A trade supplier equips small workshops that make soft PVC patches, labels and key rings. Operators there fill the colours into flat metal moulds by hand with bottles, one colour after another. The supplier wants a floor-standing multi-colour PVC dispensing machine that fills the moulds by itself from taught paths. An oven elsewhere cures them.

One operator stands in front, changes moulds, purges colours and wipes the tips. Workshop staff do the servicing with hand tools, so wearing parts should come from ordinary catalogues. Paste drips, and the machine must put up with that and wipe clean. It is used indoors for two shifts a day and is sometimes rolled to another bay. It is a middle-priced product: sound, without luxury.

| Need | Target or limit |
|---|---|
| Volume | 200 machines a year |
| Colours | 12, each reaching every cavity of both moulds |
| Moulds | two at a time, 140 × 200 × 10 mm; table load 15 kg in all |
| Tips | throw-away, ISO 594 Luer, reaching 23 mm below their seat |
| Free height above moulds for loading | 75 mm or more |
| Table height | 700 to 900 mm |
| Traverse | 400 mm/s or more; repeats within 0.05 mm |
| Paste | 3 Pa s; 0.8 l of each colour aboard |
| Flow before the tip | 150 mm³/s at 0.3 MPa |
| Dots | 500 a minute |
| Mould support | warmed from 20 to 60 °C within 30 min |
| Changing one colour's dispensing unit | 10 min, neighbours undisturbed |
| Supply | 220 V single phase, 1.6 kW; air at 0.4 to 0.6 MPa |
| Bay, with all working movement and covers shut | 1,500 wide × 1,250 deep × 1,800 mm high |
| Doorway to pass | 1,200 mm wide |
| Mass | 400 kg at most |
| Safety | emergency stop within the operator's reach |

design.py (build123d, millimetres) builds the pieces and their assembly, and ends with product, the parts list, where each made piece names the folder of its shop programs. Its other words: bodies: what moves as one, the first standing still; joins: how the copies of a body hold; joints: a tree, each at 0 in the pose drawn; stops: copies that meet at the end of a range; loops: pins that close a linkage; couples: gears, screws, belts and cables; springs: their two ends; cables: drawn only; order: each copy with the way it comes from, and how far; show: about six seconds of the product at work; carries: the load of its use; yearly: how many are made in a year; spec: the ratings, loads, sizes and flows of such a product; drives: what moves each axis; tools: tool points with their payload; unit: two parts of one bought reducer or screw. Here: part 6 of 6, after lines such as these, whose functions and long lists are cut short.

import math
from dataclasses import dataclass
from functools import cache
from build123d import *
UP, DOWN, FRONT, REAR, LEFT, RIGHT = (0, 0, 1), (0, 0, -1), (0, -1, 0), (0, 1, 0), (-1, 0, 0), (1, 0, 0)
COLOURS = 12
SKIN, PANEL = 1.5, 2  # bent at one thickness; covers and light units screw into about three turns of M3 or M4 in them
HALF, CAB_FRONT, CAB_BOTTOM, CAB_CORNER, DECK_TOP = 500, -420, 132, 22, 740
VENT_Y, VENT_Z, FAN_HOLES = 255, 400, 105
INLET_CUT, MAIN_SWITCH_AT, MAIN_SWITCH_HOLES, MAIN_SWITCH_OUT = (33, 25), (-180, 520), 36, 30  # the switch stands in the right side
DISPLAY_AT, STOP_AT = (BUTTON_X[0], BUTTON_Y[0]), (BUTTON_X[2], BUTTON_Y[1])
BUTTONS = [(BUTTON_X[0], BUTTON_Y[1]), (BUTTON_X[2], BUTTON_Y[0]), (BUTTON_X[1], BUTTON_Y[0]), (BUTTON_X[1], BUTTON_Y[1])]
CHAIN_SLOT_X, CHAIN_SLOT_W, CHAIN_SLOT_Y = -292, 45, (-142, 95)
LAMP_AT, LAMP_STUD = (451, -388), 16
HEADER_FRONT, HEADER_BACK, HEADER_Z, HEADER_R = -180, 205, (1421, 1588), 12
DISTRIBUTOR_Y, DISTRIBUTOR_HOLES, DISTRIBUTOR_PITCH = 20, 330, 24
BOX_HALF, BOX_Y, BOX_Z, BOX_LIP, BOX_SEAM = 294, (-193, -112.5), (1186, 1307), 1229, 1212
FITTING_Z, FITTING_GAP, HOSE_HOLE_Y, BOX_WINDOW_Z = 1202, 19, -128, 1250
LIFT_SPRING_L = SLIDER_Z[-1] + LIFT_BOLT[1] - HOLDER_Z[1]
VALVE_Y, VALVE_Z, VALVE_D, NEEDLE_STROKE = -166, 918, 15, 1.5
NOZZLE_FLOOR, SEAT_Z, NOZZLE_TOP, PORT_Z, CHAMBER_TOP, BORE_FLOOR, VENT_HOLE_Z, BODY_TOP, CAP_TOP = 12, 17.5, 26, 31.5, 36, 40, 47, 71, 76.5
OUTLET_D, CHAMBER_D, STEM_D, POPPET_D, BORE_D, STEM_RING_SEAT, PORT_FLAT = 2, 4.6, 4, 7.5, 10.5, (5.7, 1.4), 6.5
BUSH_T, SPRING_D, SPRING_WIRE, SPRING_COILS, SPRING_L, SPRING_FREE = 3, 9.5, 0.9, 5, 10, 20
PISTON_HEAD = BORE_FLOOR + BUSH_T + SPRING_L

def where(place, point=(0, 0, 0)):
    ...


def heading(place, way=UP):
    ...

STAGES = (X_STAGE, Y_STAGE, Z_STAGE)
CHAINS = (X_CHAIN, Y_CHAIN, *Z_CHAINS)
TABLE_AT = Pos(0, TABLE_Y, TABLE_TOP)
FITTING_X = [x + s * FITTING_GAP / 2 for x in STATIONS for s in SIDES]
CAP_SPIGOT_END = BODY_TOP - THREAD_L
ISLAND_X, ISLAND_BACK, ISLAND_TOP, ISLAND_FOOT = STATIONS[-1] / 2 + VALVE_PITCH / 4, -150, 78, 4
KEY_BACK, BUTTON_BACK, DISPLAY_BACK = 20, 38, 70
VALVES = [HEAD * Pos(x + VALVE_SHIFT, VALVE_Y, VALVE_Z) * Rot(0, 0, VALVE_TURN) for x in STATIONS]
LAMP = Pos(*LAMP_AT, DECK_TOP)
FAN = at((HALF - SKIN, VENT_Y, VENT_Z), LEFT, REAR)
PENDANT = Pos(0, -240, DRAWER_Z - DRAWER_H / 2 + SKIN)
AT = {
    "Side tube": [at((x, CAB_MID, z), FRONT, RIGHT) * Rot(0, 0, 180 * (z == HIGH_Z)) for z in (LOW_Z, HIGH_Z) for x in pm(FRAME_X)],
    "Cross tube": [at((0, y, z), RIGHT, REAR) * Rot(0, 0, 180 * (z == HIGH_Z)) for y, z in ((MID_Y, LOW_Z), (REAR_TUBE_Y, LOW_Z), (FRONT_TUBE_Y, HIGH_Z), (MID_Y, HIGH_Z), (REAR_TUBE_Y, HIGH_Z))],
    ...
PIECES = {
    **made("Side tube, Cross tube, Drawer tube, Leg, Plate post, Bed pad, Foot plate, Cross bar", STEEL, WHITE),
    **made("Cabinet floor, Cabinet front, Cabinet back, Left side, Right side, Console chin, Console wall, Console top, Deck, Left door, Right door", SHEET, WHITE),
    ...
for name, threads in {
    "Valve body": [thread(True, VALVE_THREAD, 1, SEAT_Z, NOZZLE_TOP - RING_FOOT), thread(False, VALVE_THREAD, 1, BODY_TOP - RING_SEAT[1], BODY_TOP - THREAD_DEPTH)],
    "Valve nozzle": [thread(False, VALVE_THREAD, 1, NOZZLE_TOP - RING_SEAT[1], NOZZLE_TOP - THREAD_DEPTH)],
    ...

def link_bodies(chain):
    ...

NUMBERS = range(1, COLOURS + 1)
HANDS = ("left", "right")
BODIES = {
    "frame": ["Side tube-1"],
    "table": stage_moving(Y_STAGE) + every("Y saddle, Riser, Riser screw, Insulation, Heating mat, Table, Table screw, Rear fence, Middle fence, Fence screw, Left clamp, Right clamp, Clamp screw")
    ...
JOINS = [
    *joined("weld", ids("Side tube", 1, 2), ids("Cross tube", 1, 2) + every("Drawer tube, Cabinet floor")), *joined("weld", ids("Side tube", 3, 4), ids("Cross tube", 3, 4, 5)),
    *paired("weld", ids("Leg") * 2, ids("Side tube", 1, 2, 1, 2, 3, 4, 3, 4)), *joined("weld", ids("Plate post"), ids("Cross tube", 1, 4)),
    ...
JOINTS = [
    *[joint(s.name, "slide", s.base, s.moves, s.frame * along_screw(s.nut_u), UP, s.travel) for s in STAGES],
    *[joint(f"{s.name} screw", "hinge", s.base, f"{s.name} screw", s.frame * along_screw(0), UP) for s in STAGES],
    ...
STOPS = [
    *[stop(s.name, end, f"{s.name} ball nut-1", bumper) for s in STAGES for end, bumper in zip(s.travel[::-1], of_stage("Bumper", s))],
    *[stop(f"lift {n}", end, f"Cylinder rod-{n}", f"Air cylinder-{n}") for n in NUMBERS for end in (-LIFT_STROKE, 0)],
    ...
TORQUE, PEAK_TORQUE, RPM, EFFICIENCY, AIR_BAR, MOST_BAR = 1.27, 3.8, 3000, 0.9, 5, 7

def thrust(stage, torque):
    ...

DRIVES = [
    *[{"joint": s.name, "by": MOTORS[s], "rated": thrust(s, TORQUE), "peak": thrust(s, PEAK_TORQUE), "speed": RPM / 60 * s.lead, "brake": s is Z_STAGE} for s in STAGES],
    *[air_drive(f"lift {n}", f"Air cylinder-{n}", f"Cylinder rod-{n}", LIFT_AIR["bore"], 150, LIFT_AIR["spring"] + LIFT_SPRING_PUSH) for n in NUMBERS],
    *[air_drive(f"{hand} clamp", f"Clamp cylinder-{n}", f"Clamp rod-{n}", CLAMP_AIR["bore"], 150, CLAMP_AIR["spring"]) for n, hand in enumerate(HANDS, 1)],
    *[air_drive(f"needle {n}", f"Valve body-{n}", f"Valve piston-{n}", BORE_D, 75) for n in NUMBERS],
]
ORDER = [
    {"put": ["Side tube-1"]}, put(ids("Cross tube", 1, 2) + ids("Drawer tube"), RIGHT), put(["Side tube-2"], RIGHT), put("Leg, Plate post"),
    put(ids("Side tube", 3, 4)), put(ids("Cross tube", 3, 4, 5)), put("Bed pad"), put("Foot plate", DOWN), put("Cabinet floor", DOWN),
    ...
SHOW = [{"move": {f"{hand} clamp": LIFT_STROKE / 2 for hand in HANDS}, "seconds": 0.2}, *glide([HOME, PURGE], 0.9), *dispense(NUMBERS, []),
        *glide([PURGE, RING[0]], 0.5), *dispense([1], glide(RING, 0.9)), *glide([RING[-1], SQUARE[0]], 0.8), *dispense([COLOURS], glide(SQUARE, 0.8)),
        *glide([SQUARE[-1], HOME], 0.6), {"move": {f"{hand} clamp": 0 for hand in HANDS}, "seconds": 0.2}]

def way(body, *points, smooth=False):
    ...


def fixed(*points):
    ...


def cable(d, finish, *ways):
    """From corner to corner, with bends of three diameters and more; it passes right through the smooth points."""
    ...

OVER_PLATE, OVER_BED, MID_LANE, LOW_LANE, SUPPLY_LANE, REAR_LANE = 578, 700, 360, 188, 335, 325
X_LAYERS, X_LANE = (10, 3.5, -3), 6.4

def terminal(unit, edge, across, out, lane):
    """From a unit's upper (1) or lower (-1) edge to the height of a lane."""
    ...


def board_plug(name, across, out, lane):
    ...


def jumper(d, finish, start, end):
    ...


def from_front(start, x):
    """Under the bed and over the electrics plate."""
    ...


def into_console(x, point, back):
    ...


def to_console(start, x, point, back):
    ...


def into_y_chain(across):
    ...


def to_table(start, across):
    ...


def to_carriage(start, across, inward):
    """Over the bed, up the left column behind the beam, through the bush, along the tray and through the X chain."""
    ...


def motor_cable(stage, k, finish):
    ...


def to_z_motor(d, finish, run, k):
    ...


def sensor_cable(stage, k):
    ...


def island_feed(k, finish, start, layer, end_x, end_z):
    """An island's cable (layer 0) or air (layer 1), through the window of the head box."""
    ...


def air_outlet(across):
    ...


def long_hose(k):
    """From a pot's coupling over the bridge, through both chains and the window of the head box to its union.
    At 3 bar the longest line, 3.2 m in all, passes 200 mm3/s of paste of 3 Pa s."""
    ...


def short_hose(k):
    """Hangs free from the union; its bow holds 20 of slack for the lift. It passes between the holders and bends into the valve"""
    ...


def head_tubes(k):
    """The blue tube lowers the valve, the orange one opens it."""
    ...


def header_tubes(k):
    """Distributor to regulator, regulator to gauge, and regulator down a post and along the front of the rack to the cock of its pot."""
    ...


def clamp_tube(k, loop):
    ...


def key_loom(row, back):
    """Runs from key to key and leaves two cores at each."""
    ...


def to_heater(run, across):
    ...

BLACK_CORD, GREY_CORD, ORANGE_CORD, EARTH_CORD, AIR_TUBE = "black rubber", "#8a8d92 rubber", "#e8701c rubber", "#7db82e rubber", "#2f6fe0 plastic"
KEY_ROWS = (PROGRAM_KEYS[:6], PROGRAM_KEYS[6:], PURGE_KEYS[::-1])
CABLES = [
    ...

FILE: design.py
    jumper(4, GREY_CORD, terminal("Safety relay", 1, 0, 16, MID_LANE + 32), terminal("Dump valve", -1, 0, 16, MID_LANE + 32)),
    *[jumper(6, GREY_CORD, terminal("Controller", -1, -60 - 12 * k, 14 + 8 * k, MID_LANE + 15), terminal(f"{s.name} drive", -1, 10, 14 + 8 * k, MID_LANE + 15)) for k, s in enumerate(STAGES)],
    jumper(7, GREY_CORD, terminal("Controller", 1, 80, 38, 555), board_plug("inputs", 0, 28, 555)),
    jumper(4, GREY_CORD, board_plug("others", 4, 18, 400), terminal("Solenoid", -1, 0, 28, 400)),
    cable(4, GREY_CORD, terminal("Terminal row", 1, -12, 55, SUPPLY_LANE), fixed((440, VENT_Y, SUPPLY_LANE), *[where(FAN, (0, 0, out)) for out in (58.5, 24)])),
    cable(4, BLACK_CORD, from_front(terminal("Terminal row", 1, 12, 56, OVER_PLATE), 300), fixed((300, -260, OVER_PLATE), (300, -330, 670), (*LAMP_AT, 670), where(LAMP, (0, 0, -14)))),
    *[motor_cable(stage, k, finish) for stage in STAGES for k, finish in enumerate((ORANGE_CORD, BLACK_CORD))],
    to_z_motor(4, GREY_CORD, to_carriage(board_plug("others", -4, 95, OVER_BED + 16), -10, X_LAYERS[2]), 2),
    *[sensor_cable(stage, k) for stage in STAGES for k in range(3)],
    *[island_feed(k, GREY_CORD, board_plug(hand, 0, 105 + 8 * k, OVER_BED + 16), 0, 90, BOX_Z[0] + PANEL + ISLAND_TOP - 5) for k, hand in enumerate(HANDS)],

    *[island_feed(k, AIR_TUBE, air_outlet(-12 + 8 * k) + fixed((-305, 317 - 8 * k, OVER_BED - 4), (-305, 262, OVER_BED - 4)), 1, FITTING_X[17], BOX_WINDOW_Z - 1) for k in (0, 1)],
    cable(6, AIR_TUBE, air_outlet(4), terminal("Solenoid", 1, 0, 14, OVER_PLATE - 14)[::-1]),
    cable(8, AIR_TUBE, air_outlet(13), terminal("Dump valve", 1, 7, 30, OVER_PLATE - 38)[::-1]),
    cable(8, AIR_TUBE, terminal("Dump valve", 1, -7, 30, OVER_PLATE - 28), fixed((-330, 280, 610), (-432, 268, OVER_BED - 10), (-432, 212, 800), (-432, 212, 1140), (-432, 175, 1195), (-432, 175, 1462),
                                                                               (-300, DISTRIBUTOR_Y, 1437), (10 - DISTRIBUTOR_HOLES / 2, DISTRIBUTOR_Y, 1437))),
    cable(6, BLACK_CORD, to_heater(to_table(terminal("Heater relay", 1, 0, 78, OVER_PLATE), -8.8), 4)),
    cable(4, "#2e8b57 rubber", into_console(260, (DISPLAY_AT[0] + 12, DISPLAY_AT[1]), DISPLAY_BACK)[::-1], fixed((CHAIN_SLOT_X + 3.4, -260, OVER_PLATE)), to_heater(into_y_chain(-3.4)[1:], -4)),
    cable(4, GREY_CORD, to_console(terminal("Heater relay", 1, 0, 62, OVER_PLATE), 250, DISPLAY_AT, DISPLAY_BACK)),
    cable(4, GREY_CORD, to_console(terminal("Terminal row", 1, -4, 52, OVER_PLATE), 240, (DISPLAY_AT[0] - 12, DISPLAY_AT[1]), DISPLAY_BACK)),
    cable(5, "#e3c016 rubber", to_console(terminal("Safety relay", 1, 0, 88, OVER_PLATE), 330, STOP_AT, BUTTON_BACK)), *key_loom([STOP_AT, BUTTONS[3]], BUTTON_BACK),
    cable(5, GREY_CORD, to_console(terminal("Controller", 1, 20, 20, OVER_PLATE), 315, BUTTONS[1], BUTTON_BACK)), *key_loom(BUTTONS[1:] + BUTTONS[:1], BUTTON_BACK),
    *[cable(5, GREY_CORD, to_console(terminal("Controller", 1, 32 + 12 * k, 26, OVER_PLATE), 10 * k - 220, row[-1], KEY_BACK - 4)) for k, row in enumerate(KEY_ROWS)],
    *[link for row in KEY_ROWS for link in key_loom(row, KEY_BACK - 4)],
    # The pendant hangs on a coiled cord that stretches to 2 m; it is drawn plain
    cable(6, BLACK_CORD, terminal("Controller", 1, 10, 22, OVER_PLATE), fixed((30, 100, OVER_PLATE), (30, 100, 420)), way("frame", (-150, 60, 300), (-200, 20, 230), (-80, 10, 230), smooth=True),
          way("drawer", (0, -20, 252), (0, -85, 252), where(PENDANT, (0, 130, 18)), where(PENDANT, (0, 115, 18)))),
    clamp_tube(0, [(-340, -140, 765), (-365, -175, 785), (-345, -225, 806), (-300, -246, 808)]),
    clamp_tube(1, [(-200, -138, 767), (0, -138, 767), (330, -138, 767), (400, -140, 772), (434, -155, 802), (405, -195, 836), (335, -246, 816)]),
    *[tube for k in range(COLOURS) for tube in (*header_tubes(k), long_hose(k), short_hose(k), *head_tubes(k))],
]

# The paste's way is the same in all twelve valves
FLOWS = [{"of": "PVC paste", "bar": 3, "in": where(VALVES[0], (0, PORT_FLAT + 8, PORT_Z)), "out": where(VALVES[0], (0, 0, 1)), "open": {"needle 1": -NEEDLE_STROKE}, "shut": {"needle 1": 0}, "bore": 1},
         *[{"of": "air", "bar": AIR_BAR, "in": where(valve, (0, 0, CAP_TOP + 8)), "out": where(valve, (0, 0, CAP_SPIGOT_END - 1)), "bore": 2} for valve in VALVES]]

product = {
    "name": "Twelve-colour PVC dispensing robot",
    "yearly": 200,
    "pieces": PIECES,
    "bodies": BODIES,
    "joins": JOINS,
    "joints": JOINTS,
    "stops": STOPS,
    "loops": [{"between": [link_bodies(chain)[-1], chain.stage.moves], "at": where(chain.moving_end), "axis": heading(chain.frame, FRONT)} for chain in CHAINS],
    "couples": [{"follows": f"{s.name} screw", "drive": s.name, "ratio": -360 / s.lead, "between": [f"{s.name} ball screw-1", f"{s.name} ball nut-1"], "unit": True} for s in STAGES],
    "springs": [{"copy": f"Valve spring-{n}", "from": [f"valve {n}", where(valve, (0, 0, BORE_FLOOR + BUSH_T))], "to": [f"needle {n}", where(valve, (0, 0, PISTON_HEAD))]}
                for n, valve in zip(NUMBERS, VALVES)]
    + [{"copy": f"Lift spring-{n}", "from": ["head", where(place)], "to": [f"valve {n}", where(place, (0, 0, LIFT_SPRING_L))]} for n, place in zip(NUMBERS, AT["Lift spring"])],
    "drives": DRIVES,
    "tools": [{"on": "Valve nozzle-6", "at": where(VALVES[5]), "payload_kg": 0.05}, {"on": "Table-1", "at": where(TABLE_AT), "payload_kg": 15}],
    "cables": CABLES,
    "order": ORDER,
    "show": SHOW,
    "carries": [{"on": ["Table-1"], "newtons": 150}, {"on": ["Drawer tray-1"], "newtons": 100}],
    "spec": {
        "grams": 300000,
        "size": [2 * HALF + MAIN_SWITCH_OUT, None, HEADER_Z[1]], "volts": 220, "watts": 1600, "hot": {"Heating mat-1": 80}, "flows": FLOWS,
        "work": [{"drive": s.name, "by": "motor", "out": s.name, "travel": s.travel[1] - s.travel[0], "newtons": 200, "rated": thrust(s, TORQUE)} for s in STAGES],
        "loads": [{"in": "Valve body-1", "bar": MOST_BAR}],
    },
}
